We want a walking robot for the toy aisle: a 210 mm tall humanoid with a small two-key remote, forward and back, for children from three up. Shops ask for a robot that really steps, with its feet leaving the floor, not one that rolls. It also plays seven songs and stories, each started by its own key on the chest, and its eyes light up. Head, shoulders and elbows are posed by hand and must stay where the child puts them. We plan 100,000 a year. Robot and remote together should cost us no more than 6.50 euros without cells.

It should walk at least 3 cm/s on a smooth floor with fresh cells, and must not fall over wherever in a step it stops, switched on or off. Give it ordinary 1.5 V household cells, 4.5 V in the robot because that's what our sound chips take, and an hour of walking per set. Everything with cells stays under 350 g. With its arms hanging it has to fit a tray pocket 135 mm wide and 110 mm deep, wherever in its step it was switched off. The remote is for one small hand, so 55 mm wide at most, and should work from 3 m.

Children are rough. Hands have to survive the 90 N pull of EN 71-1. Also allow for a 30 N sideways tug on a foot, a 30 N push on a chest key, and a 0.45 N m twist on head or forearm. Battery doors must need a tool, and their screws must stay with the door (IEC 62115).

**Design reasoning**

**Standing on one foot**

The hard sentence in the brief is that the robot must not fall wherever it stops. If the feet really lift, it stands on one foot for much of every step. Balancing with sensors and a servo in each joint would do it, but not for 6.50 euros. So each foot alone has to carry the robot, which means that its sole must reach past the robot's centre plane. Two plain soles that both do this would need the same piece of floor.

I split the overlap into prongs. Each foot has three flat ones that end 13 mm beyond the centre. When both feet are down they are one step apart, and the prongs lie between each other. When one foot passes the other, its prongs go over the top. That ties the step, the lift and the prongs together.

Both legs hang on one crankshaft, half a turn apart, with a throw of 2.7 mm. Each leg also has a slotted tongue that slides on a fixed bush 36 mm above the shaft. The leg leans by atan(2.7/36) = 4.3°, and the ankle, 83.3 mm below the hip, moves 2.7 + 83.3 × sin 4.3° = 8.9 mm each way. So a step is 18 mm, and one foot rises 5.4 mm over the other.

The prongs are 9.2 mm wide at the root and 4.4 at the tip, about 6.5 on average where the two feet overlap, at a pitch of 26.5. With the feet 17.9 apart, 26.5 − 17.9 − 6.5 leaves about 2 mm between neighbours. They are 2.8 mm thick at the root, so the lifted ones pass 5.4 − 2.8 = 2.6 mm above. Joint play could take 1.6 of that, which I must measure on first samples.

A foot fixed to its leg would tilt with it. At the change of feet its heel or toe would be 38.6 × sin 4.3° = 2.9 mm out of flat. So the foot swings on an ankle, and a link inside the leg runs from a second eccentric on the same crank to a steel pin 20 mm behind the ankle. It keeps the sole level without another motor. Link and leg are both ABS, so heat lengthens them alike.

**One motor for both legs**

Walking lifts the body 2.9 mm, at a lever of up to 2.8 mm. With a robot of about 235 g that takes at most 0.235 × 9.81 × 2.8 = 6.5 N mm at the crank. Friction and dirt will be the larger share, so I rate the drive at 0.03 N m.

A 130-size brushed motor at 4.5 V runs free at 9,400 rpm and stalls at 2.7 mN m. I take 120:1 at 35% efficiency. The rated load then asks 0.71 mN m of the motor, which leaves about 58 rpm at the crank. Two steps a turn make 58/60 × 36 = 35 mm/s.

With ten-tooth pinions and wheels of at most 25 teeth, spur gears alone would need six stages, since 2.5⁵ is only 98. A worm on a 20-tooth wheel, followed by 10:24 and 10:25, needs three. The worm also lets the motor stand upright in a narrow waist, and it should hold the legs when the power is off.

Holding has a price: a child who forces a leg could break teeth. So the output gear is loose on the shaft, and a spring presses it on a ring with six ridges. It slips at about 0.075 N m, below the 2.7 × 120 × 0.35 = 113 N mm that the stalled motor could give. Acetal meets nylon at every mesh, and the cranks' acetal hubs run greased in the ABS gear case.

**When a child pulls a foot sideways**

30 N at the ankle, 83.3 mm below the hip, has to be held by the tongue at the bush, 33.3 to 38.7 mm above the hip: 75 to 65 N. At its root the tongue is 14.8 wide and 3.6 thick. If it stood alone, 65 × 26 N mm over a section modulus of 32 mm³ would give 53 MPa, more than ABS bears. So a pad on the pelvis lies 0.4 mm behind the root and catches it once the tongue flexes. A flange on the crank, inside the leg, stops the leg from coming off. The crankshaft is a steel hexagon, 3 mm across flats. It sets the cranks' angle, and its knurled ends must hold them on, against the tug plus the tongue's push: 30 + 65 = 95 N or more. I still have to work out that grip, with the acetal's creep, and lengthen the knurl if it falls short.

**Joints that stay where they are put**

Detents would give only a few poses and wear. Instead, neck and shoulder have pegs trapped between shell halves, with an O-ring of 11 × 1.5 in a 1.3 mm gap: a 13% squeeze. A smaller ring does the same in each elbow. Stops take a hard twist. The neck ends at ±45° where a half flange meets a block, which also spares the eye lamp's wires. 0.45 N m at a radius of 9.5 mm is 47 N there, about 15 MPa. Arc-shaped keys limit the elbow to 75°.

**Cells, sound and remote**

Five AA cells would weigh about 115 g against 58 g for AAA. With AAA I estimate 295 g for everything, so AA would bring it to 352 g and miss the limit. Three AAA lie across the robot's back, two in the remote. The remote's cells lie lengthwise: a 50.3 mm door across the back, between edges rounded to 5 mm, would make it over 60 wide.

Each door has two tabs and a screw, kept captive by a nylon washer. The chest keys press silicone domes with carbon pills. They close after 0.7 mm and stop after 1.1, when two legs land on the board, so a hard push doesn't go through the dome. The remote sends infrared, which needs only an emitter and a small receiver; radio would need more at both ends. The receiver looks out through the dark centre of the chest disc.

**Moulds, and building it**

At 100,000 a year the shells are injection-moulded ABS, mostly 1.5 to 1.6 mm thick with 1.5° of draft. Each limb is two halves that part at its seam, so most holes come straight from core and cavity. Black areas are separate mouldings, which avoids masks and paint. Both remote keys are the same piece. Hands are soft TPE, hung on the forearm's screw post. Motor, speaker, switch, pins, O-rings and 41 screws are bought.

The gear case is greased and closed first. Each leg is built round its crank and link, in plain sight, then pressed on the shaft. Drive, head and arms are laid in the torso's front half. The leads to the back half have loops, so it can be held open while they are plugged in. Six screws close the torso, and can be undone for service.

**Check against the brief**

- Height: met, 210 mm with one foot lifted and about 3 mm less with both down.
- Tray pocket: met, 120 wide of 135; 77 mm feet plus an 18 mm step make 95 deep of 110.
- Mass under 350 g: 295 g estimated, perhaps 320; to be weighed.
- 3 cm/s: to be tested. It is 35 mm/s at rated load with the full 4.5 V at the motor, but losses in cells, fuse and motor bridge could use up that margin. With less than about 4.1 V at the motor under that load, the gearing must be faster than 120:1.
- Steps, and stands wherever it stops: prongs reach 13 mm past centre; to be tested at every crank angle.
- Cells, 4.5 V: met. One hour: to be tested, at about 0.4 A with sound.
- Seven keys: met. Songs, stories and lit eyes: open, as the main board carries only sockets so far; the sound chip, which also feeds the eye lamp, has to be chosen and placed, and so has the motor bridge. Holding a pose: to be tested after wear.
- Remote: 50.5 mm wide of 55, met. 3 m: to be tested. Nothing receives at the back, so from behind it depends on reflections; if they don't do, the back needs a second receiver.
- 90 N on a hand: to be tested. I'd trust an arm with only about 50 N as a lasting load, so elbow, shoulder peg and the hand's eye must first be calculated at 90 N.
- 30 N on a foot: to be tested, as a brief tug only. Held for long, about 18 N is the limit of the inner leg half. A harsher abuse pull of 70 N is beyond these legs; the buyer must say whether any market asks for it, which would take at least a thicker inner half.
- 30 N on a key, 0.45 N m twists: stresses are low by hand calculation, about 6 MPa in the key's two legs and 15 at the stops of neck and elbow; to be tested.
- Battery doors: met, screwed and captive.
- 6.50 euros: not costed. One motor, infrared, unpainted colour pieces and the shared remote key serve it.

design.py (build123d, millimetres) builds the pieces and their assembly, and ends with product, the parts list, where each made piece names the folder of its shop programs. Its other words: bodies: what moves as one, the first standing still; joins: how the copies of a body hold; joints: a tree, each at 0 in the pose drawn; holds_by: the pair that keeps a setting, or hand, or load; stops: copies that meet at the end of a range; loops: pins that close a linkage; couples: gears, screws, belts and cables; cables: drawn only; order: each copy with the way it comes from, and how far; show: about six seconds of the product at work; bends: pressed aside as the other moves; yearly: how many are made in a year; spec: the ratings, loads, sizes and flows of such a product; drives: what moves each axis; tools: tool points with their payload. Part 1 of 4:

FILE: design.py
"""Remote-controlled walking toy robot, 210 high, with its two-key remote.

Each shell is its outside (what the mould's cavity forms) less its inside (what the core forms).
Limbs are drawn for the robot's left, at +x; the right ones are their mirror images.
"""
import math
from bisect import bisect
from functools import cache
from itertools import accumulate

from build123d import *


def oblong(u0, u1, v0, v1, radius=0):
    return [(u0, v0, radius), (u1, v0, radius), (u1, v1, radius), (u0, v1, radius)]


def flipped(corners):
    return [(-u, *rest) for u, *rest in reversed(corners)]


def both(corners):
    """A symmetric outline, or set of places, from its half at +u."""
    return [*corners, *flipped([c for c in corners if c[0]])]


# Mouldings
WALL = 1.5
DRAFT = 1.5  # degrees on outer walls
PIN_DRAFT = 0.6  # degrees on posts, ribs and bores
SHUT_DRAFT = 3.5  # degrees on the edges of windows, where core and cavity shut on each other
CORNER_R = 0.7  # inside the gear case and the remote's keys
PLAY = 0.2  # across a moulded running fit
CLOSE_PLAY = 0.15  # across the journals that set the gait; journal and bore have the same draft
LIP_T, LIP_STEP, LIP_H, LIP_PLAY = 1, 0.45, 1, 0.08  # a seam's lip, and the step for it in the other half's wall
PRESS = 0.04  # interference of a plastic hub on a shaft; a knurl's crests add 0.16, and are not drawn
FAR = 40  # a boss drawn this long has reached its wall

# Self-tapping screws: a post with a spigot in one half, a well with a socket in the other
SCREW_D, SCREW_L, LONG_SCREW_L, PILOT_D, CLEAR_D = 2.3, 8, 12, 1.8, 2.6
POST_D, SPIGOT_D, SPIGOT_H = 4.6, 3.8, 1
WELL_D, WELL_BOSS_D, WELL_FLOOR = 4.9, 7, 2.6
SMALL_D, SMALL_L, SMALL_PILOT_D, SMALL_CLEAR_D, SMALL_POST_D = 2, 6, 1.6, 2.3, 4.2
SMALL_WELL_D, SMALL_BOSS_D = 4.1, 6
PEG_D, PEG_HOLE_D, PEG_H, PEG_BOSS_D = 1.6, 1.9, 2.5, 3.9

# Friction joints of neck and shoulders: an O-ring 11 x 1.5, squeezed by 13%
RING_BORE, RING_CORD, RING_GROOVE = 11, 1.5, 2
SEAT_D, JOURNAL_D, FLANGE_D = 13.6, 13.3, 17

# Head, parted at y = 0. Rows: z, half width, front, back, fullness
HEAD_ROWS = ((176.3, 9.8, -10.5, 9.8, 0.58), (178.3, 12.4, -13.4, 12, 0.58), (183, 14.2, -15.3, 14.8, 0.6), (190, 14.8, -16, 16.3, 0.6),
             (197, 14.3, -15.2, 15.6, 0.6), (202, 12.5, -12.8, 13.2, 0.58), (205.8, 9, -9, 9.5, 0.56), (208, 3.6, -3.6, 4, 0.55))
EAR_Z = 187.6
EAR = ((0, 12.5), (7.8, 12.5), (7.2, 15.1), (5.7, 15.4), (5.4, 16.4), (4.7, 16.85), (0, 17.1))  # radius, x
EAR_FIN, EAR_FIN_Y = ((10, 190), (16.1, 190), (14.6, 202.6, 1.2), (9, 203.4)), 2.4
CREST_ROOT, CREST_TIP, CREST_Y = oblong(-6.6, 6.6, 204.5, 210, 2.2), oblong(-5, 5, 207.2, 209.5, 0.9), 9.8
CREST_TAIL, CREST_TAIL_Y = oblong(-4.6, 4.6, 203.6, 206.6, 0.9), 8.6
FACE_PLATE, FACE_PROUD = ((0, 177.2), (9.6, 178.4, 1.5), (12.9, 191, 6), (13, 199.5, 3), (7, 205.6), (4.4, 205.6), (0, 204.2, 4)), 0.5
CHIN, CHIN_Y = ((3.3, 179.6, 0.6), (2.4, 185.7, 1.2)), -16.9
VISOR = ((0, 188.2), (9.7, 188.4, 3.2), (11.7, 199.3, 2.4), (4.9, 202.9, 1.5), (2.8, 201.8, 1))
VISOR_SUNK, VISOR_BACK, VISOR_FLANGE, VISOR_FROM = 0.1, 2.8, 0.9, -7.4
EYE = ((3.4, 195.8), (6, 196.4), (9.5, 199.2, 0.25), (5.8, 198.6), (3.2, 196.8))  # the line between the eyes is 1 wide
LENS, LENS_BACK = oblong(-9.6, 9.6, 193, 200.2, 1.5), 4.1
LAMP_Z, LAMP_Y, LAMP_SOCKET_D = 196.5, -6, 5.3
LENS_POSTS, LENS_POST_D = both([(6.2, LAMP_Z)]), 2.6
HEAD_SCREWS, HEAD_PEGS, HEAD_LIPS = [(0, 182.6)], both([(9.6, 182.6)]), [(184.5, 204)]
NECK_D, NECK_BORE_D, NECK_SEAT_Z, NECK_SEAT_H = 19.4, 8.4, 173.1, 3.8
NECK_RING_Z = NECK_SEAT_Z - NECK_SEAT_H / 2
NECK_FLANGE_T, NECK_STOP_R, NECK_SWING = 2, 10.4, 45  # the flange's front half is wider, and its ends meet a block in the back

# Torso, parted at y = 0. Rows: z, half width, front, back, fullness
TORSO_WALL = 1.6
CHEST_ROWS = ((122.5, 29, -18.5, 15, 0.82), (132, 29.2, -20.2, 15.5, 0.82), (139, 29.7, -22.1, 15.5, 0.8), (146, 30.2, -22.6, 15.5, 0.78), (155, 30.4, -21.6, 15.5, 0.78),
              (162, 30.2, -19.3, 15.3, 0.78), (166.6, 29.8, -16, 14.2, 0.8), (169.6, 29.1, -11.8, 11.8, 0.82), (171.4, 27.8, -7.6, 8.4, 0.82), (172.4, 25.6, -4, 5, 0.82))
CHEST_UNDER_Z, CHEST_UNDER_RISE = 122.6, 25  # the underside rises to the front at this angle
BREAST_PLATE = ((0, 164), (13.2, 163.6, 12), (19.9, 155, 12), (19.2, 142.4), (24.7, 137.6), (34, 147), (34, 178), (15.4, 178), (15.4, 172), (7.8, 166), (0, 166))
BACK_PLATE, PLATE_PROUD = ((24.7, 137.6), (34, 147), (34, 178), (15.4, 178), (15.4, 165), (24.7, 160)), 0.6
COLLAR, COLLAR_PROUD = ((0, 164.7), (8.6, 164.7, 2), (18.8, 172), (18.8, 179), (14.4, 179), (14.4, 172.4), (7.3, 166.7, 2), (0, 166.7)), 1.4
WAIST_ROWS = ((115.2, 22.7, -15.6, 13.6, 0.93), (123, 24.9, -17.2, 13.8, 0.93), (130, 25.6, -17.9, 13.2, 0.93), (147, 26, -18, 12.5, 0.93))
PELVIS_ROWS = ((88.3, 16.2, -3.2, 4, 0.95), (89.3, 16.4, -6.4, 7.8, 0.95), (92.5, 16.6, -10.6, 11.5, 0.95), (99, 16.6, -13.6, 13, 0.95), (108, 16.6, -14.4, 13, 0.95), (121, 16.6, -14.8, 13, 0.95))
HIP_FLARE, HIP_FLARE_Y = ((14.6, 103.5), (17, 103.5), (21, 115.6), (15.4, 115.6)), -14.9
HIP_ROOM_X, HIP_ROOM_Y, HIP_ROOM_Z = 16.9, -13.6, (103.2, 116.4)  # behind each flare
TONGUE_SLOT, TONGUE_SLOT_Y = oblong(HIP_ROOM_X + 0.05, 21.2, 114, 121), 9.3
HIP_PAD = oblong(16, HIP_ROOM_X, 104.5, 116)  # when the feet are pulled apart, the root of each tongue bears here
SHOULDER_Z, SHOULDER_RING_D, SHOULDER_X, SHOULDER_SEAT_L = 157.3, 26.4, 33, 3.8
NECK_BASE_D = 22
TORSO_SCREWS, BAY_SCREWS, PELVIS_SCREWS = both([(20, 166.2)]), both([(14.7, 129.2)]), both([(13.8, 91.4)])
PELVIS_SCREW_L, PELVIS_SCREW_Y, PELVIS_BOSS_Y = 14, 8, (6, 10.4)  # these two close the seam under the crank bearings
TORSO_LIPS = {CHEST_ROWS: [(124.5, 145.5)], PELVIS_ROWS: [(104, 115)]}  # from and to z
CASE_RIBS_X, CASE_RIBS_Z = 7, (112, 120)

# Chest keys and disc: each key is its outline and its middle
DISC_Z, DISC_D, DISC_Y, DISC_EYE_D, BEZEL_D, BEZEL_Y = 145.5, 11.8, -24.4, 2.6, 15, -23.5
LIGHT_GUIDE_D, LIGHT_GUIDE_FLANGE_D, DISC_FACE_T = 3, 5, 1.3  # the dark centre of the disc leads infrared light to the receiver
LIGHT_GUIDE_SUNK, LIGHT_GUIDE_GAP = 0.1, 0.7  # under the disc's face, and before the receiver's lens
KEYS = {"top": (oblong(-4.4, 4.4, 156, 162, 1), (0, 159)),
        "upper": (((5.9, 162, 1), (10.9, 160.8, 6), (15, 157, 1), (10.2, 153.9, 1), (5.9, 156.9, 1)), (9.6, 157.9)),
        "side": (((15.7, 155.6, 1), (17.8, 151.5, 6), (17.8, 145.9, 1), (12.1, 146.6, 1), (11.2, 152.7, 1)), (14.8, 150.3)),
        "lower": (((16.9, 144.4, 1), (13.7, 136.2, 1), (8.7, 138.4, 1), (11.2, 145.1, 1)), (12.6, 141))}
KEY_SPOTS = both([at for _, at in KEYS.values()])
KEY_PROUD, KEY_WALL, KEY_TRAVEL, PILL_GAP = 1.3, 1.15, 1.1, 0.7  # the contact closes 0.4 before the key stops
KEY_SEAT_Y, KEY_FLANGE, KEY_TAB, KEY_RIB, KEY_LEG = -16.2, 1.2, (9.6, 3.4), 1.2, 1.2
DOME_D, DOME_TOP_D, DOME_H, DOME_WALL, PILL_D, PILL_T, MAT_T = 6.6, 3.6, 3, 0.5, 2.5, 0.5, 1
BOARD_T, BOARD_GAP = 1, 4
KEY_BOARD_Y = KEY_SEAT_Y + KEY_FLANGE + DOME_H
BOARD_SCREWS, BOARD_SCREW_L, BOARD_RESTS, REST_D = both([(22, DISC_Z)]), 12, both([(22, 160.4)]), 2.6

# Belly cover
BELLY = ((0, 84), (12.9, 84), (15.1, 115.8), (17.6, 116.2), (17.6, 131), (7.2, 131.6, 3), (6.7, 141.6), (4.2, 138.2, 6), (0, 137.4))
BELLY_T, BELLY_FROM = 1.4, -3
SHIELD_ROWS, SHIELD_FROM = ((116.6, 9.5, -20, 0, 0.3), (126, 14, -21.2, 0, 0.3), (131, 11, -21.4, 0, 0.3), (143, 10, -22, 0, 0.3)), -16.5
CODPIECE_ROWS = ((85.8, 0.8, -7, 0, 0.45), (87.6, 3.6, -10.6, 0, 0.45), (91.5, 7.6, -14.6, 0, 0.55), (98, 9.2, -17.4, 0, 0.6), (108, 9.8, -18.7, 0, 0.6), (118, 9.6, -19.4, 0, 0.6))
BELLY_PLATE, BELLY_PLATE_PROUD = ((0, 117.2), (4.6, 117.2), (8.2, 126, 0.5), (5.3, 128.4, 0.5), (0, 126.6)), 0.5
BELLY_STUD, BELLY_STUD_FACE = ((9.5, 121.9, 0.5), (5.6, 116.8, 0.5), (9.7, 110.4, 0.5), (14.4, 114.8, 0.5)), ((-17, 109), (-19.5, 123))  # its face leans: y, z
CODPIECE_NICK, CODPIECE_RIDGE, CODPIECE_RELIEF = ((2.6, 93.6), (3.6, 93.2), (5.6, 97.2), (4.6, 97.6)), oblong(-0.5, 0.5, 99, 116.4), 0.3
BELLY_SCREW, BELLY_BOSS_Y, BELLY_PEG = (0, 126.5), -13.2, (0, 99)

# Back: battery box, switch and speaker
PACK = ((22.3, 116.1, 2), (22.3, 124.3), (27.2, 124.3, 2), (27.2, 163.4, 3))
BAY_Y, BAY_Z, BAY_FLOOR, BAY_DEEP, DOOR_T = 16, 143.2, 1.3, 10.8, 1.4
PACK_Y = BAY_Y + BAY_DEEP + DOOR_T
CELL_D, CELL_L, CELL_PITCH = 10.3, 44.3, 10.7  # AAA, IEC LR03: 10.5 x 44.5 at most
CELL_SPRING_D, CELL_WIRE = 3.9, 0.35
CONTACT_U, CONTACT_T, CONTACT_W, CONTACT_H, TAIL_W, TAIL_L, TAIL_HOLE_D = 24, 0.5, 8.4, 10.2, 3, 6, 1
TAIL_FOLD_R, TAIL_DOWN = 0.5, BAY_FLOOR + 0.05  # each plate's tail goes through the bay's floor and is folded flat under it
TAIL_REACH = TAIL_L - TAIL_DOWN + 2 * TAIL_FOLD_R - math.pi / 2 * (TAIL_FOLD_R + CONTACT_T / 2)
BAY_HALF = CONTACT_U - 1.15
DIMPLE_D, DIMPLE_H = 1.6, 0.6  # 0.5 behind the bay's ribs: the shortest plus pole (0.8) reaches it, the flat end of a reversed cell doesn't
CELL_SPRING_L = 2 * CONTACT_U - DIMPLE_H - CELL_L
DOOR_CUP_D, DOOR_SEAT, DOOR_CUP_FLOOR = 6, BAY_DEEP - 0.4, BAY_DEEP - 1.4  # the screw's head lies sunk in the door
KEEPER_D, KEEPER_T = 4.4, 0.5  # a washer that grips the screw behind the door keeps it captive (IEC 62115)
DOOR_LEDGE, DOOR_TABS, DOOR_TAB_W, DOOR_TAB_LAP, DOOR_SCREW_U = 0.8, (-10, 10), 5, 1, -9
SWITCH_BODY, SWITCH_LEVER, SWITCH_TRAVEL, SWITCH_PINS = (12.7, 6.9, 8), (4, 3, 4), 4, (4.7, 3.2)  # the pins' pitch and length
SWITCH_AT, SWITCH_Y, SWITCH_HOLES, SWITCH_WASHER_D = (8, 121.7), PACK_Y - WALL - SWITCH_BODY[2], 17.1, 6  # the heads of two screws lap over its base
SWITCH_SCREWS = [(SWITCH_AT[0] + way * SWITCH_HOLES / 2, SWITCH_AT[1]) for way in (-1, 1)]
SPEAKER_D, SPEAKER_H, SPEAKER_Z, SPEAKER_Y = 28, 5, 104.8, 16.4
GRILLE, GRILLE_SLOT = ((-9, 5.5), (-5.4, 9), (-1.8, 10.5), (1.8, 10.5), (5.4, 9), (9, 5.5)), 1.6  # height over the middle, half length

# Walking drive, in the plane y, z: worm 1:20, then 10:24 and 10:25, together 120:1
CRANK_Z, GUIDE_Z, THROW = 99, 135, 2.7  # a foot lifts 5.4 and steps 18
MODULE, PRESSURE_ANGLE, SHIFT, BACKLASH, CENTRE_PLAY = 0.5, 20, 0.3, 0.05, 0.1
PINION_TEETH, WHEEL_TEETH, IDLER_TEETH, OUTPUT_TEETH = 10, 20, 24, 25
WORM_D, WORM_L, WORM_BORE_Z, WORM_Y, WORM_Z, MOTOR_Z, WHEEL_Z = 5, 12.5, 3, 5.5, 111.6, 126.5, 115.5
MOTOR_D, MOTOR_FLATS, MOTOR_L, MOTOR_CAP, MOTOR_TABS, MOTOR_TAB_PITCH = 20.1, 15.1, 25, 5, 3, 13.2  # a 130 can motor
MOTOR_SHAFT_D, MOTOR_SHAFT_L, MOTOR_BOSS_D, MOTOR_BOSS_H = 2, 9, 6.1, 1.6
WHEEL_X, IDLER_X, IDLER_END_X, OUTPUT_X, HUB_END_X = (-1.2, 1.2), (-9.2, -6.5), -1.8, (-5.7, -2.5), -9.6  # faces of the gears
GEAR_PIN_D, GEAR_PIN_L, GEAR_PIN_X, GEAR_HUB_D = 2, 16, -12, 4.4
PIN_SLOT_L = 2.3  # the left half holds the idler's pin in a slot that points at the other pin
SHAFT_AF, SHAFT_L, HEX_GRIP = 3, 43, 4
KNURL_D, KNURL_L = 2.7, 6  # the ends of the crankshaft
CLUTCH_D, CLUTCH_X, CLUTCH_TEETH, CLUTCH_TOOTH_H = 8.2, (-6, -4.8), 6, 0.7
CLUTCH_FLAT = 3.75  # from the axis; the gate's scar lies sunk on this flat
CLUTCH_SPRING_D, CLUTCH_WIRE, CLUTCH_SPRING_X = 5.2, 0.6, 0.1
CASE_X, CASE_WALL, CASE_FRONT, CASE_BACK, CASE_BOTTOM = 11.5, 1.4, -10, 10.2, 90.4
CASE_SCREWS, CASE_SCREW_L = ((-8.3, 107.5), (-6.7, 123.6), (11.2, 155.3)), 18
CASE_BOSS_D, STAY_X, CASE_EDGE_R = 6, 2.5, CORNER_R + CASE_WALL
STAY = ((-3.4, 150), (0.6, 150), (0.6, 162.6, 3), (KEY_BOARD_Y + BOARD_T + 0.1, 162.6, 0.5), (KEY_BOARD_Y + BOARD_T + 0.1, 159.8, 0.5), (-3.4, 159.8, 1))  # backs the key board's upper edge
CRANK_BOSS_D, GUIDE_BOSS_D, BOSS_X = 9.2, 6.8, 17.1
HUB_D, HUB_X, ECCENTRIC_D, LINK_JOURNAL_D, CRANK_PIN_D = 6, 9.7, 12, 8, 4.4
LEG_X, LINK_X, LINK_T, CRANK_END_X = 17.3, 22.9, 2.4, 29.5
CRANK_FLANGE_D, CRANK_FLANGE_X = 14, (21.4, LINK_X - 0.1)  # it lies inside the leg, and keeps the leg on
LINK_THROW = (1.4, THROW + 0.35)  # the link's eccentric, with the leg's at (0, THROW): it keeps the sole level
BUSH_D, BUSH_FLANGE_D, BUSH_FLANGE_T, BUSH_SUNK, TONGUE_T = 4.6, 8.6, 1.5, 1, 3.6
BUSH_NECK_X = LEG_X + TONGUE_T + CLOSE_PLAY

# Leg, drawn upright on the floor and parted at x = LEG_SEAM. Rows: z, inner side, outer side, front, back, fullness
LEG_SEAM, ANKLE_Z = 27.5, 13
HIP_Z = CRANK_Z - THROW
LEG_ROWS = ((7, 18.9, 41, -2.6, 2.6, 0.85), (8.7, 18.6, 41.4, -4.6, 4.6, 0.85), (13, 18.5, 41.8, -6.4, 6, 0.85), (17, 18.4, 42.1, -9.4, 7.6, 0.82), (21.5, 16.4, 43.8, -11.2, 11, 0.8),
            (29, 14.9, 44.7, -12.8, 13.6, 0.78), (38, 13.3, 45.4, -15.6, 16.2, 0.74), (45.5, 12.6, 45.2, -17, 17, 0.72), (53, 13.8, 42.8, -15.2, 14.8, 0.72),
            (59, 16.3, 39.4, -12.6, 11.8, 0.74), (67, 17, 38.6, -12.2, 11, 0.78), (77, 17.6, 38.3, -13.2, 12, 0.8), (87, 17.8, 37.4, -13.4, 12.4, 0.8),
            (97, 17.9, 35, -12.6, 12.4, 0.82), (103.4, 18.1, 34.2, -10, 10, 0.84), (107.2, 18.4, 33.6, -5.8, 5.8, 0.85), (108.4, 19, 33, -2.6, 2.6, 0.85))
HIP_PLATE_ROWS = ((83.6, 0, 39.2, -4, 4, 0.9), (87, 0, 39.2, -7.4, 7.4, 0.9), (93, 0, 38.4, -10.5, 10.4, 0.9), (99.5, 0, 37.3, -12.7, 12.6, 0.92),
                  (104.2, 0, 36.6, -11.3, 11.3, 0.92), (108.5, 0, 36.1, -6.6, 6.6, 0.92), (109.9, 0, 35.6, -2.8, 2.8, 0.92))
KNEE_Z, KNEE_D, KNEE_X = 65.3, 18, (13.4, 41.8)
KNEECAP_ROWS = ((58, 24, 31, -16.4, -9, 0.66), (59.5, 20.2, 34.8, -18.6, -7, 0.66), (62.8, 17.1, 37.9, -20, -5, 0.66), (67, 15.9, 39.1, -20, -5, 0.66),
                (70.4, 17.2, 37.8, -19.2, -5, 0.66), (72.6, 20.4, 34.6, -17.8, -6, 0.66), (73.6, 24, 31, -16.2, -7.5, 0.66))
KNEE_RIM, KNEE_RIM_PROUD = ((0, 55.4, 12), (7.4, 57.4, 8), (10, 63)), 0.7  # the ledge under the kneecap, measured from the seam
KNEECAP_CROWN, KNEECAP_FROM, KNEECAP_ROOM_Z = -10.5, -13, 70.7
PANELS = {"thigh": (((36.6, 72), (36.6, 74.2), (32.6, 77.6, 1), (32.4, 87, 2), (22.6, 87, 2), (22.4, 77.6, 1), (18.8, 74.2), (18.8, 72)), (-4.5, 82)),
          "shin": (((40.6, 22.2, 1), (40.6, 43.4, 4), (27.5, 44.4), (17.8, 43.4, 4), (18.2, 22.2, 1)), (-2.4, 33))}  # outline, and the screw behind it
PANEL_SUNK, PANEL_BACK, PANEL_FLANGE, PANEL_FROM = 0.6, 2.85, 0.9, -6
PANEL_RELIEF = {"thigh": ((-5, 75.5), (-9.3, 78), (-9.3, 90), (-5, 90)), "shin": ((-5, 25), (-8.6, 31), (-10, 38), (-10, 47), (-5, 47))}  # ends the sides before they run thin
LEG_SCREWS, LEG_PEGS = [at for _, at in PANELS.values()], [(-7.6, 102.2), (13.9, 45)]
LEG_RIB = oblong(-3.6, -2.6, 40, 87.5)  # it stiffens both halves behind the thigh panel's opening
HIP_RIB = ((-8.7, 82), (-7, 82), (-6.8, 84.3), (-7.7, 96), (-7.7, 101), (-8.7, 101))  # in the inner half, it carries the bending past that opening's corner
RIB_FLARE = ((-3.5, 71), (-2.7, 71), (-2, 80), (-4.6, 79))  # there, both ribs widen into the screw's boss
RIB_ROOT_R, RIB_ROOTS = 0.8, ((20, -7, 89), (19, -4, 75), (19, -2, 76), (14.5, -4, 49), (14.5, -2, 49))  # their roots are rounded where they are thick
LEG_LIPS = {-1: [(46, 58), (88, 100)], 1: [(31, 42.5), (48, 101)]}  # at the front and the back, from and to z
TONGUE = ((7.4, HIP_Z - 7.6, 7), (7.4, 112), (4.8, GUIDE_Z + 5.2, 4.4))
TONGUE_PAD_Z, TONGUE_ROOT_R = 108.7, 0.8
LINK_WAY = oblong(2, 16, 11.5, 29.5)
ANKLE_PEG_D, HEEL_PIN_Y, HEEL_PIN_D, HEEL_PIN_L, HEEL_PIN_X = 4, 20, 2, 10, 19.2
LINK_L = 85.67
LINK_BAR = ((3, 0.1), (77.5, -15.7, 6), (87.6, -1.6), (84, 1.5), (75.7, -7.2, 7), (3, 4.2))  # it runs down inside the leg, then back to the heel, and is widest at the bend

# Foot, parted at x = FOOT_SEAM. Rows: y, inner side, outer side, a depth under the floor that squares the rim, top, fullness
FOOT_SEAM = 30
TOE_ROWS = ((-38.4, 18, 35, -5, 3.6, 0.6), (-37, 16.6, 41, -5, 5.4, 0.6), (-33.5, 16.2, 48.6, -5, 8.4, 0.6), (-28, 16.2, 54.6, -5, 11.8, 0.6), (-21, 16.2, 56.6, -5, 14.4, 0.6),
            (-14, 16.6, 54.6, -5, 14.4, 0.6), (-9, 18, 49, -5, 11, 0.6))
TOE_FULL = {-1: 0.68, 1: 0.42}
BOOT_ROWS = ((-24.5, 17.6, 45, -8, 11.5, 0.7), (-21.5, 16.2, 48.4, -8, 15.6, 0.72), (-17.5, 15.9, 49.4, -8, 21.6, 0.74), (-13.5, 15.9, 49.6, -8, 26.2, 0.75), (-6, 15.9, 49.4, -8, 27, 0.82),
             (8, 15.9, 48.6, -8, 26, 0.84), (17, 15.9, 47.4, -8, 22.5, 0.78), (26, 16.4, 45.4, -8, 16.5, 0.74), (34, 18.6, 42, -8, 10.5, 0.7), (38.6, 24, 36, -8, 5, 0.65))
FOOT_CROWN_Z = 2.4
STRAPS, STRAP_PROUD = ((-15.2, -10), (-23, -20.4)), 0.5  # bands across the instep, from and to y
TOE_RIB_W, TOE_RIB_H = 1.4, 0.4
ANKLE_OPENING, ANKLE_OPENING_X = ((-14.3, 32), (-12.6, 15.6, 2), (14, 15.6, 2), (16.5, 32)), 15.4
ANKLE_CAP_Z, ANKLE_CAP_D, ANKLE_CAP_FACE = 11.6, 16.4, ((54.4, 2), (49.8, 21))  # its face leans in: x, z
PRONG_Y, PRONG_PITCH, PRONGS, PRONG_TIP_X, PRONG_W, PRONG_T = -33.6, 26.5, 3, -13, (9.2, 4.4), (2.8, 1.6)  # width and thickness at root and tip
PRONG_EDGE, PRONG_RAMP = 1.3, 35  # their upper edges are bevelled; the lifted prongs pass 2.6 over them, and 1 with all play taken up
FOOT_SCREWS = [(-16.5, 7.2), (28, 6.6)]

# Upper arm, hanging from its shoulder axis; its seam slants. Rows: z, inner side, outer side, front, back, fullness
ARM_SEAM, ARM_RAKE, ELBOW_Z = 42, -0.268, -23.5
PAULDRON_ROWS = ((-12.6, 36, 56, -10.6, 10.6, 0.7), (-6, 34.5, 55, -12.6, 12.6, 0.7), (0, 34.3, 53.8, -13.2, 13.2, 0.68), (5, 34.3, 51.7, -12.2, 12.2, 0.66),
                 (9.4, 34.5, 48.4, -9.3, 9.3, 0.64), (12, 34.8, 44.4, -5.4, 5.4, 0.62), (13, 35.4, 41.4, -2.8, 2.8, 0.6))
PAULDRON_INNER_FULL = 0.92
FIN_ROWS = ((7.5, 33.9, 42.4, -9.4, 9.2, 0.95), (14, 33.9, 40.4, -7.4, 8.2, 0.95), (18, 34, 39.2, -1, 6.6, 0.95))
BADGE, BADGE_PROUD = oblong(-7.4, 7.4, -7.5, 8.6, 7), 0.5
BICEPS_ROWS = ((-22, 41.2, 55.2, -5.9, 5.9, 0.88), (-16, 41, 55, -6.1, 6.1, 0.88), (-9, 40.8, 54, -6.3, 6.3, 0.88))
ELBOW_D, ELBOW_X, ELBOW_HUB_D, ELBOW_HUB_X, ELBOW_GAP = 13, (40.6, 56), 7.4, (39.8, 57.3), (44.1, 52.5)
ELBOW_PIN_D, ELBOW_KEY_R, ELBOW_KEY_H, ELBOW_KEY_ANGLE, ELBOW_SWING, ELBOW_SCREW_X = 6.2, 5, 2.2, 50, 75, 41.6
ELBOW_RING_BORE, ELBOW_CORD, ELBOW_GROOVE_D = 6, 1, 7.8
CAP_T = 2.4
ARM_SCREW, ARM_SCREW_X = (0, 11.2), 36.8  # on the inner face, over the peg
ARM_PILOT_X, ARM_PILOT_TIP_D = (41.4, 43.4), 0.3  # its pilot ends in a cone like the screw's point, under the shoulder's rounded top
PEG_END_X = SHOULDER_X - SHOULDER_SEAT_L - 0.2
ARM_RING_X = PEG_END_X + 0.9 + RING_GROOVE / 2

# Forearm and hand, hanging from the elbow axis, parted at x = FOREARM_SEAM
FOREARM_SEAM, FOREARM_NECK = 48.3, 4.2
FOREARM_ROWS = ((-32.4, 38.7, 59.1, -10.8, 10.8, 0.7), (-29, 38.2, 59.4, -11.3, 11.3, 0.7), (-19, 37.7, 59.4, -11.5, 11.5, 0.7), (-11.5, 38.2, 59, -10.8, 10.8, 0.7),
                (-8.6, 39.5, 57.7, -9.5, 9.5, 0.7), (-7, 41.8, 55.2, -7.2, 7.2, 0.7))
CUFF_ROWS = ((-33.9, 40.8, 58, -8.9, 8.9, 0.72), (-32.5, 40.5, 58.2, -9.2, 9.2, 0.72), (-31, 40.4, 58.3, -9.3, 9.3, 0.72))
GUARD, GUARD_PROUD = ((6.2, -10.5, 1), (5, -22), (2.4, -25), (2.4, -30.5, 1)), 0.6
FOREARM_SCREWS, FOREARM_PEGS = [(0, -24.6)], [(0, -12.2)]
WRIST, WRIST_FLANGE_Z = oblong(45, 54.2, -4.6, 4.6, 1.5), (-30.65, -17.5)  # the forearm's screw post runs through its thick end
PALM_SEAM = 52
PALM_ROWS = ((-49.5, 50.4, 56.6, -7.6, 7.6, 0.8), (-46, 48, 57.6, -8.6, 8.6, 0.8), (-42, 45.4, 57.6, -8.3, 8.3, 0.75), (-38, 43.6, 57.1, -7.4, 7.4, 0.7), (-34, 43.9, 56.6, -6.5, 6.5, 0.7))
FINGER = ((53.4, -43.5, 6), (53, -49.6, 6.8), (48.4, -53.6, 5.8), (45.7, -54.7, 5.4), (42.9, -55.2, 5))  # along its middle: x, z, thickness
FINGERS, FINGER_W = ((-6.3, 0), (-2.1, 0.5), (2.1, 0.2), (6.2, -0.9)), 4.5  # y, and how much longer it is
KNUCKLE_R = 0.6  # a crease across the back of each finger joint
THUMB = ((48.5, -3.5, -36.5, 6.6), (45.6, -5.4, -40.5, 7), (43.6, -6.4, -43.6, 6), (43.1, -6.8, -46, 5), (43.1, -6.9, -47, 2.8))  # x, y, z, thickness

# Remote, its face toward -y, parted at y = 0
REMOTE = ((25.7, 50, 24.4), (23.4, -14, 12), (25.3, -20.5, 12), (24.8, -50, 24.3))
REMOTE_FACE_Y, REMOTE_EDGE_R = -8, 5
REMOTE_BAY_Y, REMOTE_BAY_Z = 2, -11.5
REMOTE_BACK_Y = REMOTE_BAY_Y + BAY_DEEP + DOOR_T
PAD_Z, PAD_D, PAD_PROUD, PAD_GAP = 30.3, 36.5, 2.2, 0.3
PAD_GRIPS, PAD_GRIP_W = ((3.8, 6.6), (7.7, 5.6), (11.6, 4.6)), 2.4  # distance from the gap, half length
PAD_DOME, PAD_FLANGE_Z, PAD_LEG_D, REMOTE_BOARD_Y = 8.5, (4.2, 10), 2.2, -1.25
PAD_PIVOT, PAD_PIVOT_D, PAD_PIVOT_X = (REMOTE_FACE_Y + TORSO_WALL + KEY_FLANGE, 1.4), 2, 19.9  # each key hinges at its straight edge: y, z
PAD_END_GAP = 0.7  # at the ends of the pivots, one of which bears the gate's scar
PAD_SWING, PAD_DRAFT = 7.9, 4  # the contact closes at 5.7 degrees
PAD_LEGS, PAD_FEET, PAD_FOOT_D = both([(9, PAD_DOME)]), both([(11, PAD_PIVOT[1])]), 1.7
WINDOW = ((0, -9.2, 9), (6.1, -7.2, 1), (7, 11.6, 0.5), (0, 10.4, 12))
REMOTE_SCREWS, REMOTE_BOARD_SCREWS, REMOTE_RESTS = both([(17.6, 12), (17.6, -26)]), both([(15, 3.5)]), both([(8.5, 39)])
EMITTER_Z = 44.6

# Key mats, boards and plugs; the robot's boards are measured from the chest disc's axis
MAT, MAT_PEGS, MAT_HOLE_D = ((16.2, 137, 2), (16.8, 141.5), (18.8, 146, 3), (18.8, 151.8, 3), (13, 162, 3), (0, 163.2, 10)), both([(6.4, 139.6)]), 9
REMOTE_MAT, REMOTE_MAT_PEGS = oblong(-6, 6, 17.5, 43.2, 2), both([(3.6, PAD_Z)])
MAT_PEG_D, MAT_PEG_HOLE_D, MAT_NOTCH, BOARD_HOLE_D = 1.9, 1.8, 4, 2.2
KEY_BOARD = ((16.8, -9.4, 1), (16.8, -4.4, 1), (25, -4.4, 2), (25, 4.4, 2), (19.6, 7.4, 1), (14, 17, 1), (12.6, 20.4, 1))
MAIN_BOARD = ((16.9, -13.4, 1), (16.9, -4.4, 1), (25, -4.4, 2), (25, 4.4, 2), (23.6, 17.4, 2), (15.4, 17.4, 1), (14.4, 13.6, 1))
REMOTE_BOARD = ((18, -8, 2), (18, 7.6, 1), (13.6, 8.6, 1), (13.6, 39, 4), (9.5, 44, 2))
MAIN_BOARD_Y = KEY_BOARD_Y + BOARD_T + BOARD_GAP
PLUG_PITCH, SOCKET_W, SOCKET_H, PLUG_H = 2, 4.5, 6, 8  # JST PH
SOCKETS = {"back": (-19.7, 155.6, 4), "motor": (19, 150.5, 2), "eyes": (19, 158.4, 3), "keys": (-14.1, 144.8, 5)}  # x, z, poles: no two are alike
RIBBON_AT, RECEIVER_SIZE = (-6, 164.2), (5, 4, 4)
REMOTE_LEADS = [(-5.35, -6.2), (5.35, -6.2)]
SPEAKER_RIM, SPEAKER_RIM_H, SPEAKER_TRAY, SPEAKER_FLOOR, SPEAKER_CUP, SPEAKER_VENT = 2, 0.6, 2.6, 22, 13.5, 2.2
SPEAKER_PADS_R, LEAD_D = (SPEAKER_FLOOR + SPEAKER_CUP) / 4, 0.9

CRANK_POSE, SHOULDER_POSE, ELBOW_POSE = -5, {1: 28, -1: 52}, {1: 58, -1: 62}
REMOTE_X = -105


# ---------------------------------------------------------------- shapes that many pieces use

def point(axis, along, u, v):
    """The point at that place along the axis; u and v are the other two coordinates, in the order x, y, z."""
    place = [u, v]
    place.insert("XYZ".index(axis), along)
    return Vector(*place)


def slope(degrees):
    return math.tan(math.radians(degrees))


def turn(u, v, degrees, about=(0, 0)):
    """u, v turned anticlockwise, then measured from about."""
    c, s = math.cos(math.radians(degrees)), math.sin(math.radians(degrees))
    return about[0] + u * c - v * s, about[1] + u * s + v * c


def bearing(a, b):
    """The direction from a to b, in degrees."""
    return math.degrees(math.atan2(b[1] - a[1], b[0] - a[0]))


def meet(a, from_a, b, from_b, side):
    """The point at those distances from a and b, left (1) or right (-1) of the way from a to b."""
    span = math.dist(a, b)
    return turn(from_a, 0, bearing(a, b) + side * math.degrees(math.acos((from_a**2 + span**2 - from_b**2) / (2 * from_a * span))), a)


def outline(corners, axis, along, grow=0):
    """A closed outline square to the axis through corners (u, v) or (u, v, radius), moved outward by grow."""
    spots = [Vector(*c[:2]) for c in corners]
    hand = math.copysign(1, sum(a.cross(b).Z for a, b in zip(spots, spots[1:] + spots[:1])))
    runs = []
    for k, corner in enumerate(corners):
        come, go = (spots[k] - spots[k - 1]).normalized(), (spots[(k + 1) % len(spots)] - spots[k]).normalized()
        out = Vector(come.Y + go.Y, -come.X - go.X) * (hand / (1 + come.dot(go)))
        tip, convex = spots[k] + out * grow, math.copysign(1, come.cross(go).Z * hand)
        if len(corner) > 2 and corner[2]:
            radius = max(corner[2] + grow * convex, 0.2)
            back = radius * math.sqrt((1 - come.dot(go)) / (1 + come.dot(go)))
            runs.append([tip - come * back, tip - (out - out.normalized()) * (radius * convex), tip + go * back])
        else:
            runs.append([tip])
    runs, edges = [[point(axis, along, p.X, p.Y) for p in run] for run in runs], []
    for run, following in zip(runs, runs[1:] + runs[:1]):
        if len(run) > 1:
            edges.append(Edge.make_three_point_arc(*run))
        if (following[0] - run[-1]).length > 1e-5:
            edges.append(Edge.make_line(run[-1], following[0]))
    return Wire(edges)


def prism(corners, axis, start, end, draft=0, grow=0):
    """The outline drawn along the axis; it narrows from start to end by the draft."""
    first = outline(corners, axis, start, grow)
    if not draft:
        return Solid.extrude(Face(first), point(axis, end - start, 0, 0))
    return Solid.make_loft([first, outline(corners, axis, end, grow - abs(end - start) * slope(draft))], ruled=True)


def tub(corners, axis, start, end, radius, grow=0):
    """A prism with draft, its narrow end rounded all round."""
    with BuildPart() as shape:
        add(prism(corners, axis, start, end, PIN_DRAFT, grow))
        fillet(shape.faces().sort_by(getattr(Axis, axis))[-(end > start)].edges(), radius)
    return shape.part


def turned(profile, axis, at=(0, 0), side=0):
    """The profile (radius, place along the axis) revolved about the axis through at; with side, only the half toward -y or +y."""
    radial = Vector(0, 0, 1) if axis == "X" else Vector(1, 0, 0)
    way = point(axis, 1, 0, 0)
    face = Face(Wire.make_polygon([point(axis, along, *at) + radial * r for r, along in profile]))
    return Solid.revolve(face, 180 if side else 360, Axis(point(axis, 0, *at), way * (way.cross(radial).Y * side or 1)))


def pin(axis, at, start, end, d, draft=0, lead=0):
    """A round pin or hole of diameter d at start, which narrows toward end by the draft; lead chamfers that end."""
    tip = d / 2 - abs(end - start) * slope(draft)
    nose = [(tip, end - math.copysign(lead, end - start)), (tip - lead, end)] if lead else [(tip, end)]
    return turned([(0, start), (d / 2, start), *nose, (0, end)], axis, at)


def even(rows, count):
    """That many rows at even steps, on curves that pass through the given rows and never overshoot them."""
    steps = [math.hypot(b[0] - a[0], max(abs(v - u) for u, v in zip(a[1:5], b[1:5]))) for a, b in zip(rows, rows[1:])]
    rates = [[(v - u) / h for u, v in zip(a, b)] for a, b, h in zip(rows, rows[1:], steps)]
    slopes = [rates[0], *([2 * p * q / (p + q) if p * q > 0 else 0 for p, q in zip(a, b)] for a, b in zip(rates, rates[1:])), rates[-1]]
    starts, out = [0, *accumulate(steps)], []
    for i in range(count):
        run = i * starts[-1] / (count - 1)
        k = min(bisect(starts, run), len(steps)) - 1
        t, h = (run - starts[k]) / steps[k], steps[k]
        out.append([(1 + 2 * t) * (1 - t) ** 2 * a + t * (1 - t) ** 2 * h * p + t * t * (3 - 2 * t) * b + t * t * (t - 1) * h * q
                    for a, b, p, q in zip(rows[k], rows[k + 1], slopes[k], slopes[k + 1])])
    return out


def sunk(rows, depth):
    """The rows of the surface that lies depth under the given one, or over it if depth is negative."""
    fine, first, last = even(rows, 400), rows[0][0], rows[-1][0]
    out = []
    for row in even(rows, min(max(round((last - first) / 2.4), 3 * len(rows) // 2), 42)):
        along = first + depth + (row[0] - first) * (last - first - 2 * depth) / (last - first)
        if depth > 0:  # as far as a ball of that radius can roll inside
            near = [(r, math.sqrt(depth**2 - (r[0] - along) ** 2)) for r in fine if abs(r[0] - along) < depth]
            sizes = [way * min(way * r[i] - reach for r, reach in near) for i, way in zip((1, 2, 3, 4), (-1, 1, -1, 1))]
        else:
            sizes = [row[i] - way * depth for i, way in zip((1, 2, 3, 4), (-1, 1, -1, 1))]
        out.append((along, *sizes, row[5]))
    return out


@cache
def body(rows, pull, side, parting=0, depth=0, along="Z", rake=0, crown=None, full=None, end_draft=DRAFT):
    """A sculpted body through rows (place along, low and high on the other two axes, fullness: 0.55 an ellipse, 1 nearly square).
    side -1 or 1 gives the half that is drawn from the mould that way along pull, with draft all round; 0 gives the whole.
    The parting lies at parting + rake x place. depth: the surface that far under the skin. crown: where across it stands highest.
    end_draft: how far its two end faces lean."""
    across = next(a for a in "XYZ" if a not in (along, pull))
    rows, sections, rims = sunk(rows, depth), [], []
    for k, (place, *sizes, fullness) in enumerate(rows):
        (a0, a1), (p0, p1) = (sizes[:2], sizes[2:]) if across < pull else (sizes[2:], sizes[:2])
        mid, top, pulls = parting + rake * place, (a0 + a1) / 2 if crown is None else crown, full or fullness
        tilt = slope(end_draft) * (1 - 2 * k / (len(rows) - 1)) ** 3 * abs(side)
        spot = lambda a, p: Vector(**{along: place + tilt * abs(p - mid), across: a, pull: p})
        edges = []
        for high, ends in [(p1, (a0, a1))] * (side >= 0) + [(p0, (a1, a0))] * (side <= 0):
            for end, way in zip(ends, (1, -1)):
                lean = math.copysign(min(slope(DRAFT) * pulls * abs(high - mid), (1 - pulls) * abs(top - end)), top - end)
                poles = [spot(end, mid), spot(end + lean, mid + pulls * (high - mid)), spot(top + pulls * (end - top), high), spot(top, high)]
                edges.append(Edge.make_bezier(*poles[::way]))
        sections.append(Wire(edges))
        rims.append((spot(a0, mid), spot(a1, mid)))
    if not side:
        return Solid.make_loft(sections)
    skin, bases = Shell.make_loft(sections), [Edge.make_line(*rims[0]), Edge.make_line(*rims[-1])]
    flat = [e for e in skin.edges() if abs(getattr(e @ 0.5, pull) - parting - rake * getattr(e @ 0.5, along)) < 1e-4]
    caps = [Face(Wire([*section.edges(), base])) for section, base in zip((sections[0], sections[-1]), bases)]
    solid = Solid(Shell([*skin.faces(), *caps, Face(Wire([*flat, *bases]))]))
    return solid if solid.volume > 0 else Solid(solid.wrapped.Complemented())


def centred(rows):
    """Rows (z, half width, front, back, fullness) of a body that is symmetric about x = 0."""
    return tuple((z, -half, half, front, back, fullness) for z, half, front, back, fullness in rows)


def bosses(axis, spots, face, side, d):
    """Round bosses that stand with their ends at face and widen toward their wall on that side."""
    return [pin(axis, at, face, face + side * FAR, d, -PIN_DRAFT) for at in spots]


def spigots(axis, spots, face, side, d=SPIGOT_D, high=SPIGOT_H, draft=0):
    return [pin(axis, at, face + side * 0.5, face - side * high, d, draft, 0.3) for at in spots]


def pilots(axis, spots, face, side, d=PILOT_D, deep=SCREW_L - WELL_FLOOR + 1.2):
    return [pin(axis, at, face - side * 2, face + side * deep, d + 0.04, PIN_DRAFT) for at in spots]


def wells(axis, spots, face, side, d=WELL_D):
    """The holes in which the screws' heads lie."""
    return bosses(axis, spots, face + side * WELL_FLOOR, side, d)


def sockets(axis, spots, face, side):
    """The seats for the other half's spigots, with the screws' clearance holes."""
    seat, floor = (SPIGOT_D + PLAY) / 2, face + side * (SPIGOT_H + 0.1)
    profile = [(0, face - side), (seat, face - side), (seat, floor), (CLEAR_D / 2, floor), (CLEAR_D / 2, face + side * (WELL_FLOOR + 0.5)), (0, face + side * (WELL_FLOOR + 0.5))]
    return [turned(profile, axis, at) for at in spots]


def peg_holes(axis, spots, face, side):
    return pilots(axis, spots, face, side, PEG_HOLE_D, PEG_H + 0.5)


def seam_lips(rows, wall, pull, parting, spans, form="lip", edges=(-1, 1)):
    """A "lip" stands over the seam, from the half at -y or +x, on a "bead" inside that half's wall; the other half has a "step" for it."""
    side, play, strips = 1 if pull == "Y" else -1, LIP_PLAY * (form == "step"), []
    start, end = (0, -FAR / 3) if form == "bead" else (-0.3 * (form == "step"), LIP_H + 2 * play)
    for low, high in spans:
        room = [list(row) for row in sunk(rows, wall) if low <= row[0] <= high]
        room[0][0], room[-1][0] = room[0][0] - play, room[-1][0] + play
        for way in edges:
            column, lean = (1 if pull == "Y" else 3) + (way > 0), -way * abs(end) * slope(DRAFT) * (form == "bead")
            a, b = ([point(pull, parting + side * start, row[column] + way * out, row[0]) for row in room] for out in (LIP_STEP - LIP_T, LIP_STEP + play))
            strip = Face(Wire([Edge.make_spline(a), Edge.make_line(a[-1], b[-1]), Edge.make_spline(b), Edge.make_line(b[0], a[0])]))
            strips.append(Solid.extrude(strip, point(pull, side * (end - start), lean, 0)))
    return strips


def moulded(outside, inside):
    with BuildPart() as piece:
        add(outside)
        add(inside, mode=Mode.SUBTRACT)
    return piece.part


def other_hand(piece):
    with BuildPart() as twin:
        add(piece)
        mirror(about=Plane.YZ, mode=Mode.REPLACE)
    return twin.part


# ---------------------------------------------------------------- head

def head_body(side, depth=0):
    return body(centred(HEAD_ROWS), "Y", side, depth=depth)


@cache
def head_outside(side):
    top, under = NECK_SEAT_Z + 0.15, NECK_SEAT_Z - NECK_SEAT_H - 0.15
    groove = [(JOURNAL_D / 2, NECK_RING_Z + RING_GROOVE / 2 + 0.05), (RING_BORE / 2, NECK_RING_Z + RING_GROOVE / 2),
              (RING_BORE / 2, NECK_RING_Z - RING_GROOVE / 2), (JOURNAL_D / 2, NECK_RING_Z - RING_GROOVE / 2 - 0.05)]
    flange = NECK_STOP_R if side < 0 else FLANGE_D / 2
    neck = [(0, top + 5), (NECK_D / 2, top + 5), (NECK_D / 2, top + 0.1), (JOURNAL_D / 2, top), *groove,
            (JOURNAL_D / 2, under), (flange, under - 0.09), (flange, under - NECK_FLANGE_T), (0, under - NECK_FLANGE_T - 0.3)]
    with BuildPart() as head:
        add(head_body(side))
        if side < 0:
            add(head_body(side, -FACE_PROUD) & prism(both(FACE_PLATE), "Y", -3, -FAR / 2, DRAFT))
            add(prism(both(CHIN), "Y", -10, CHIN_Y, DRAFT))
        add(turned(neck, "Z", side=side))
        for way in (1, -1):
            add(turned([(r, way * x) for r, x in EAR], "X", (0, EAR_Z), side))
        for fin in (EAR_FIN, flipped(EAR_FIN)):
            add(prism(fin, "Y", 0, side * EAR_FIN_Y, 8))
        add(Solid.make_loft([outline(CREST_ROOT, "Y", 0), outline(CREST_TIP, "Y", -CREST_Y) if side < 0 else outline(CREST_TAIL, "Y", CREST_TAIL_Y)], ruled=True))
        if side < 0:
            add(spigots("Y", HEAD_SCREWS, 0, side) + spigots("Y", HEAD_PEGS, 0, side, PEG_D, PEG_H))
            add(seam_lips(centred(HEAD_ROWS), WALL, "Y", 0, HEAD_LIPS))
        else:
            add(wells("Y", HEAD_SCREWS, 0, side), mode=Mode.SUBTRACT)
            add([pin("Y", at, 0.5, LAMP_Y + 0.05, LENS_POST_D, PIN_DRAFT) for at in LENS_POSTS])
    return head.part

@cache
def head_inside(side):
    bore = [(0, NECK_SEAT_Z - 8.5), (NECK_BORE_D / 2, NECK_SEAT_Z - 6.5), (NECK_BORE_D / 2, NECK_SEAT_Z + 1.7), (NECK_D / 2 - 1.7, NECK_SEAT_Z + 2), (NECK_D / 2 - 1.7, NECK_SEAT_Z + 5.6), (0, NECK_SEAT_Z + 5.6)]
    with BuildPart() as room:
        add(head_body(side, WALL))
        add(turned(bore, "Z", side=side))
        add(bosses("Y", HEAD_PEGS, 0, side, PEG_BOSS_D), mode=Mode.SUBTRACT)
        if side < 0:
            add(bosses("Y", HEAD_SCREWS, 0, side, POST_D) + seam_lips(centred(HEAD_ROWS), WALL, "Y", 0, HEAD_LIPS, "bead"), mode=Mode.SUBTRACT)
            add(pilots("Y", HEAD_SCREWS, 0, side))
            add(prism(both(VISOR), "Y", -1, -FAR / 2, PIN_DRAFT, 0.25))
        else:
            add(bosses("Y", HEAD_SCREWS, 0, side, WELL_BOSS_D) + bosses("Y", LENS_POSTS, 0, side, LENS_POST_D + 0.3), mode=Mode.SUBTRACT)
            add(sockets("Y", HEAD_SCREWS, 0, side) + peg_holes("Y", HEAD_PEGS, 0, side))
            add(seam_lips(centred(HEAD_ROWS), WALL, "Y", 0, HEAD_LIPS, "step"))
    return room.part


def make_head_front():
    return moulded(head_outside(-1), head_inside(-1))


def make_head_back():
    return moulded(head_outside(1), head_inside(1))


@cache
def visor_outside():
    with BuildPart() as visor:
        add(head_body(-1, VISOR_SUNK) & prism(both(VISOR), "Y", VISOR_FROM, -FAR / 2, PIN_DRAFT))
        add(head_body(-1, WALL + 0.08) & prism(both(VISOR), "Y", VISOR_FROM, -FAR / 2, PIN_DRAFT, VISOR_FLANGE))
    return visor.part


@cache
def visor_inside():
    with BuildPart() as room:
        add(head_body(-1, VISOR_BACK))
        add(prism(both(EYE), "Y", VISOR_FROM, -FAR / 2, PIN_DRAFT, 0.16))
    return room.part


def make_visor():
    return moulded(visor_outside(), visor_inside())


@cache
def lens_outside():
    with BuildPart() as lens:
        add(head_body(-1, VISOR_BACK + 0.08) & prism(LENS, "Y", LAMP_Y, -FAR / 2, DRAFT))
        add(head_body(-1, VISOR_SUNK + 0.3) & prism(both(EYE), "Y", LAMP_Y - 0.5, -FAR / 2, PIN_DRAFT, 0.07))
    return lens.part


@cache
def lens_inside():
    with BuildPart() as room:
        add(head_body(-1, LENS_BACK))
        add(bosses("Y", [(0, LAMP_Z)], LAMP_Y, -1, LAMP_SOCKET_D) + bosses("Y", LENS_POSTS, LAMP_Y, -1, LENS_POST_D), mode=Mode.SUBTRACT)
        add(pin("Y", (0, LAMP_Z), LAMP_Y + 1, LAMP_Y - 4.4, 3.2, PIN_DRAFT))  # a 3 mm LED is glued in here
    return room.part


def make_eye_lens():
    return moulded(lens_outside(), lens_inside())


# ---------------------------------------------------------------- battery bay, shared by robot and remote
# Its frame: the cells lie along x, side by side along z, on the floor y = 0.

def cell_rows(cells):
    return [(k - (cells - 1) / 2) * CELL_PITCH for k in range(cells)]


def bay_plates(cells):
    """The contact plates that put the cells in series: end of the bay, middle, width. The first and the last are the terminals."""
    rows = cell_rows(cells)
    links = [(-(-1) ** k, (a + b) / 2, CONTACT_W + CELL_PITCH) for k, (a, b) in enumerate(zip(rows, rows[1:]))]
    return [(1, rows[0], CONTACT_W), *links, ((-1) ** cells, rows[-1], CONTACT_W)]


def door_screw(cells):
    return DOOR_SCREW_U, -cells * CELL_PITCH / 2 - 4.4


def door_outline(cells):
    long, wide, (u, v) = CONTACT_U + CONTACT_T + DOOR_LEDGE, cells * CELL_PITCH / 2 + DOOR_LEDGE, door_screw(cells)
    return [(-long, -wide, 1), (u - 3.5, -wide), (u - 3.5, v - 3.5, 3), (u + 3.5, v - 3.5, 3), (u + 3.5, -wide), (long, -wide, 1), (long, wide, 1), (-long, wide, 1)]


def bay_hollow(cells):
    """The bay as seen from the door: room for the cells, the plates' slots, the door's seat and its screw's pilot."""
    wide, top = cells * CELL_PITCH / 2 + 0.1, BAY_DEEP + 0.5
    with BuildPart() as hollow:
        add(prism(oblong(-BAY_HALF, BAY_HALF, -wide, wide), "Y", 0, top, -PIN_DRAFT))
        for end, v, width in bay_plates(cells):
            add(prism(oblong(end * (BAY_HALF - 1), end * (CONTACT_U + 0.2), v - width / 2 + 0.9, v + width / 2 - 0.9), "Y", 0, top, -PIN_DRAFT))
            add(prism(oblong(end * (CONTACT_U - 0.02), end * (CONTACT_U + CONTACT_T + 0.1), v - width / 2 - 0.05, v + width / 2 + 0.05), "Y", 0, top, -PIN_DRAFT))
            add(prism(oblong(end * (CONTACT_U - 0.5), end * (CONTACT_U + CONTACT_T + 0.1), v - TAIL_W / 2 - 0.05, v + TAIL_W / 2 + 0.05), "Y", 0, -BAY_FLOOR - 0.5))
        for v in cell_rows(cells)[1:]:
            add(prism(oblong(-12, 12, v - CELL_PITCH / 2 - 0.55, v - CELL_PITCH / 2 + 0.55), "Y", 0, 2.4), mode=Mode.SUBTRACT)  # rib between two cells
        add(prism(door_outline(cells), "Y", BAY_DEEP, BAY_DEEP + DOOR_T + 1))
        add(pin("Y", door_screw(cells), BAY_DEEP + 0.5, DOOR_CUP_FLOOR, DOOR_CUP_D + 0.3))
        add(pin("Y", door_screw(cells), BAY_DEEP, DOOR_CUP_FLOOR - KEEPER_T - 0.1, KEEPER_D + 0.2))
        add(pin("Y", door_screw(cells), BAY_DEEP, DOOR_SEAT - SCREW_L - 0.7, SMALL_PILOT_D))
    return hollow.part


def bay_block(cells, long):
    """What the bay takes from the room inside its shell."""
    wide = cells * CELL_PITCH / 2 + 1.5
    return [prism(oblong(-long, long, -wide, wide), "Y", -BAY_FLOOR, FAR / 2, -PIN_DRAFT),
            *(prism(oblong(DOOR_SCREW_U - r, DOOR_SCREW_U + r, door_screw(cells)[1] - r, -wide + 0.5, 1), "Y", y, FAR / 2, -PIN_DRAFT)
              for r, y in ((SMALL_POST_D / 2, DOOR_SEAT - SCREW_L - 1.8), (DOOR_CUP_D / 2 + 1.2, DOOR_CUP_FLOOR - KEEPER_T - 1.2))),
            prism(door_outline(cells), "Y", BAY_DEEP - 1.2, FAR / 2, grow=0.6)]


def bay_windows(cells):
    """Windows under the lip that the door's tabs hook behind."""
    wide, half, lip, under = cells * CELL_PITCH / 2, DOOR_TAB_W / 2 + 0.4, BAY_DEEP + 0.1, -BAY_FLOOR - 1
    reach = prism(oblong(-FAR, FAR, 0, wide + 2.5), "Y", under, lip, PIN_DRAFT)
    return [prism(oblong(u - half, u + half, wide, wide + 3), "Y", lip, under, -SHUT_DRAFT) & reach for u in DOOR_TABS]


def door_counterbore(cells):
    return pin("Y", door_screw(cells), DOOR_SEAT, BAY_DEEP + DOOR_T + 1, 4, -DRAFT)


def bay_door(cells):
    wide = cells * CELL_PITCH / 2
    with BuildPart() as door:
        add(prism(door_outline(cells), "Y", BAY_DEEP, BAY_DEEP + DOOR_T, DRAFT, -0.15))
        for u in DOOR_TABS:
            add(prism(oblong(u - DOOR_TAB_W / 2, u + DOOR_TAB_W / 2, wide - 1.2, wide + DOOR_LEDGE + DOOR_TAB_LAP), "Y", BAY_DEEP, BAY_DEEP - 1.1))
        add(pin("Y", door_screw(cells), BAY_DEEP, DOOR_CUP_FLOOR, DOOR_CUP_D, DRAFT))
        add([pin("Y", door_screw(cells), DOOR_CUP_FLOOR - 1, BAY_DEEP, SMALL_CLEAR_D), door_counterbore(cells)], mode=Mode.SUBTRACT)
    return door.part


def make_battery_door():
    return bay_door(3)


def make_remote_door():
    return bay_door(2)


def dimpled(plate, places):
    """The plate with a dimple toward each cell: a plus pole bears on it, or a spring is soldered round it."""
    dimple = [(0, 0), (DIMPLE_D / 2 + DIMPLE_H, 0), (DIMPLE_D / 2, -DIMPLE_H), (0, -DIMPLE_H)]
    with BuildPart() as embossed:
        add(plate)
        for u in places:
            add(turned(dimple, "Z", (u, CELL_D / 2)))
            add(turned([(r, z + CONTACT_T) for r, z in dimple], "Z", (u, CELL_D / 2)), mode=Mode.SUBTRACT)
    return embossed.part


def contact_plate(cells, folded=True):
    """The plate for one cell, a terminal with a hole for its lead, or for two; before fitting, its tail is straight."""
    bend, under = TAIL_FOLD_R - TAIL_DOWN, Plane((0, -TAIL_DOWN, 0), x_dir=(1, 0, 0), z_dir=(0, -1, 0))
    with BuildPart() as plate:
        with BuildSketch():
            with Locations((0, CONTACT_H / 2)):
                RectangleRounded(CONTACT_W + (cells - 1) * CELL_PITCH, CONTACT_H, 0.5)
            Rectangle(TAIL_W, -2 * bend)
        extrude(amount=CONTACT_T)
        if folded:
            revolve(plate.faces().sort_by(Axis.Y)[0], Axis((0, bend, -TAIL_FOLD_R), (1, 0, 0)), 90)
        root, tip = (-TAIL_FOLD_R, -TAIL_REACH) if folded else (bend, -TAIL_L)
        with BuildSketch(under if folded else Plane.XY):
            add(Face(outline([(-TAIL_W / 2, root), (-TAIL_W / 2, tip, 0.5), (TAIL_W / 2, tip, 0.5), (TAIL_W / 2, root)], "Z", 0)))
            if cells == 1:
                with Locations((0, tip + TAIL_W / 2)):
                    Circle(TAIL_HOLE_D / 2, mode=Mode.SUBTRACT)
        extrude(amount=CONTACT_T)
    return dimpled(plate.part, cell_rows(cells))


def make_terminal_plate():
    return contact_plate(1)


def make_link_plate():
    return contact_plate(2)


# ---------------------------------------------------------------- torso

def chest_body(side, depth=0):
    return body(centred(CHEST_ROWS), "Y", side, depth=depth)


def lower_bodies(side, depth=0):
    return [body(centred(rows), "Y", side, depth=depth) for rows in (WAIST_ROWS, PELVIS_ROWS)]


def under_chest(lift=0):
    z = CHEST_UNDER_Z + lift
    return prism([(2, z - 2 * slope(CHEST_UNDER_RISE)), (-30, z + 30 * slope(CHEST_UNDER_RISE)), (-30, 110), (2, 110)], "X", -FAR, FAR)


def key_outlines():
    return [shape for corners, (x, _) in KEYS.values() for shape in ([corners, flipped(corners)] if x else [corners])]


def bay_place():
    return Pos(0, BAY_Y, BAY_Z)


def shoulder_rings(side):
    r = SHOULDER_RING_D / 2
    ring = [(0, 22), (r - 0.6, 22), (r, SHOULDER_X - 3), (r - 0.15, SHOULDER_X - 1), (r - 0.8, SHOULDER_X - 0.35), (0, SHOULDER_X + 0.2)]
    return [turned([(a, way * x) for a, x in ring], "X", (0, SHOULDER_Z), side) for way in (1, -1)]


def neck_base(side):
    r = NECK_BASE_D / 2
    return turned([(0, NECK_SEAT_Z - 6), (r + 1, NECK_SEAT_Z - 6), (r, NECK_SEAT_Z - 0.7), (r - 0.6, NECK_SEAT_Z - 0.15), (0, NECK_SEAT_Z + 0.2)], "Z", side=side)


def neck_pad(side):
    return prism(oblong(-10.4, 10.4, NECK_SEAT_Z - NECK_SEAT_H, 180), "Y", 0, side * FAR / 2, -PIN_DRAFT)


def neck_room(side):
    """Where the head's flange turns."""
    top = NECK_SEAT_Z - NECK_SEAT_H
    return turned([(0, top - 4.2), (NECK_STOP_R + 0.25, top - 3.9), (NECK_STOP_R + 0.25, top - 0.1), (0, top + 0.2)], "Z", side=side)


def neck_stop():
    top, corner = NECK_SEAT_Z - NECK_SEAT_H, turn(NECK_STOP_R + 0.1, 0, NECK_SWING)
    block = prism(both([(0, 0), corner, (corner[0] + 0.2, FAR / 2)]), "Z", top - 4, top + 2) & prism(oblong(-FAR, FAR, top - NECK_FLANGE_T - 0.1, top + 1), "Y", 1, FAR / 2 - 1, -PIN_DRAFT)
    return block - pin("Z", (0, 0), top - 5, top + 3, FLANGE_D + 0.5)
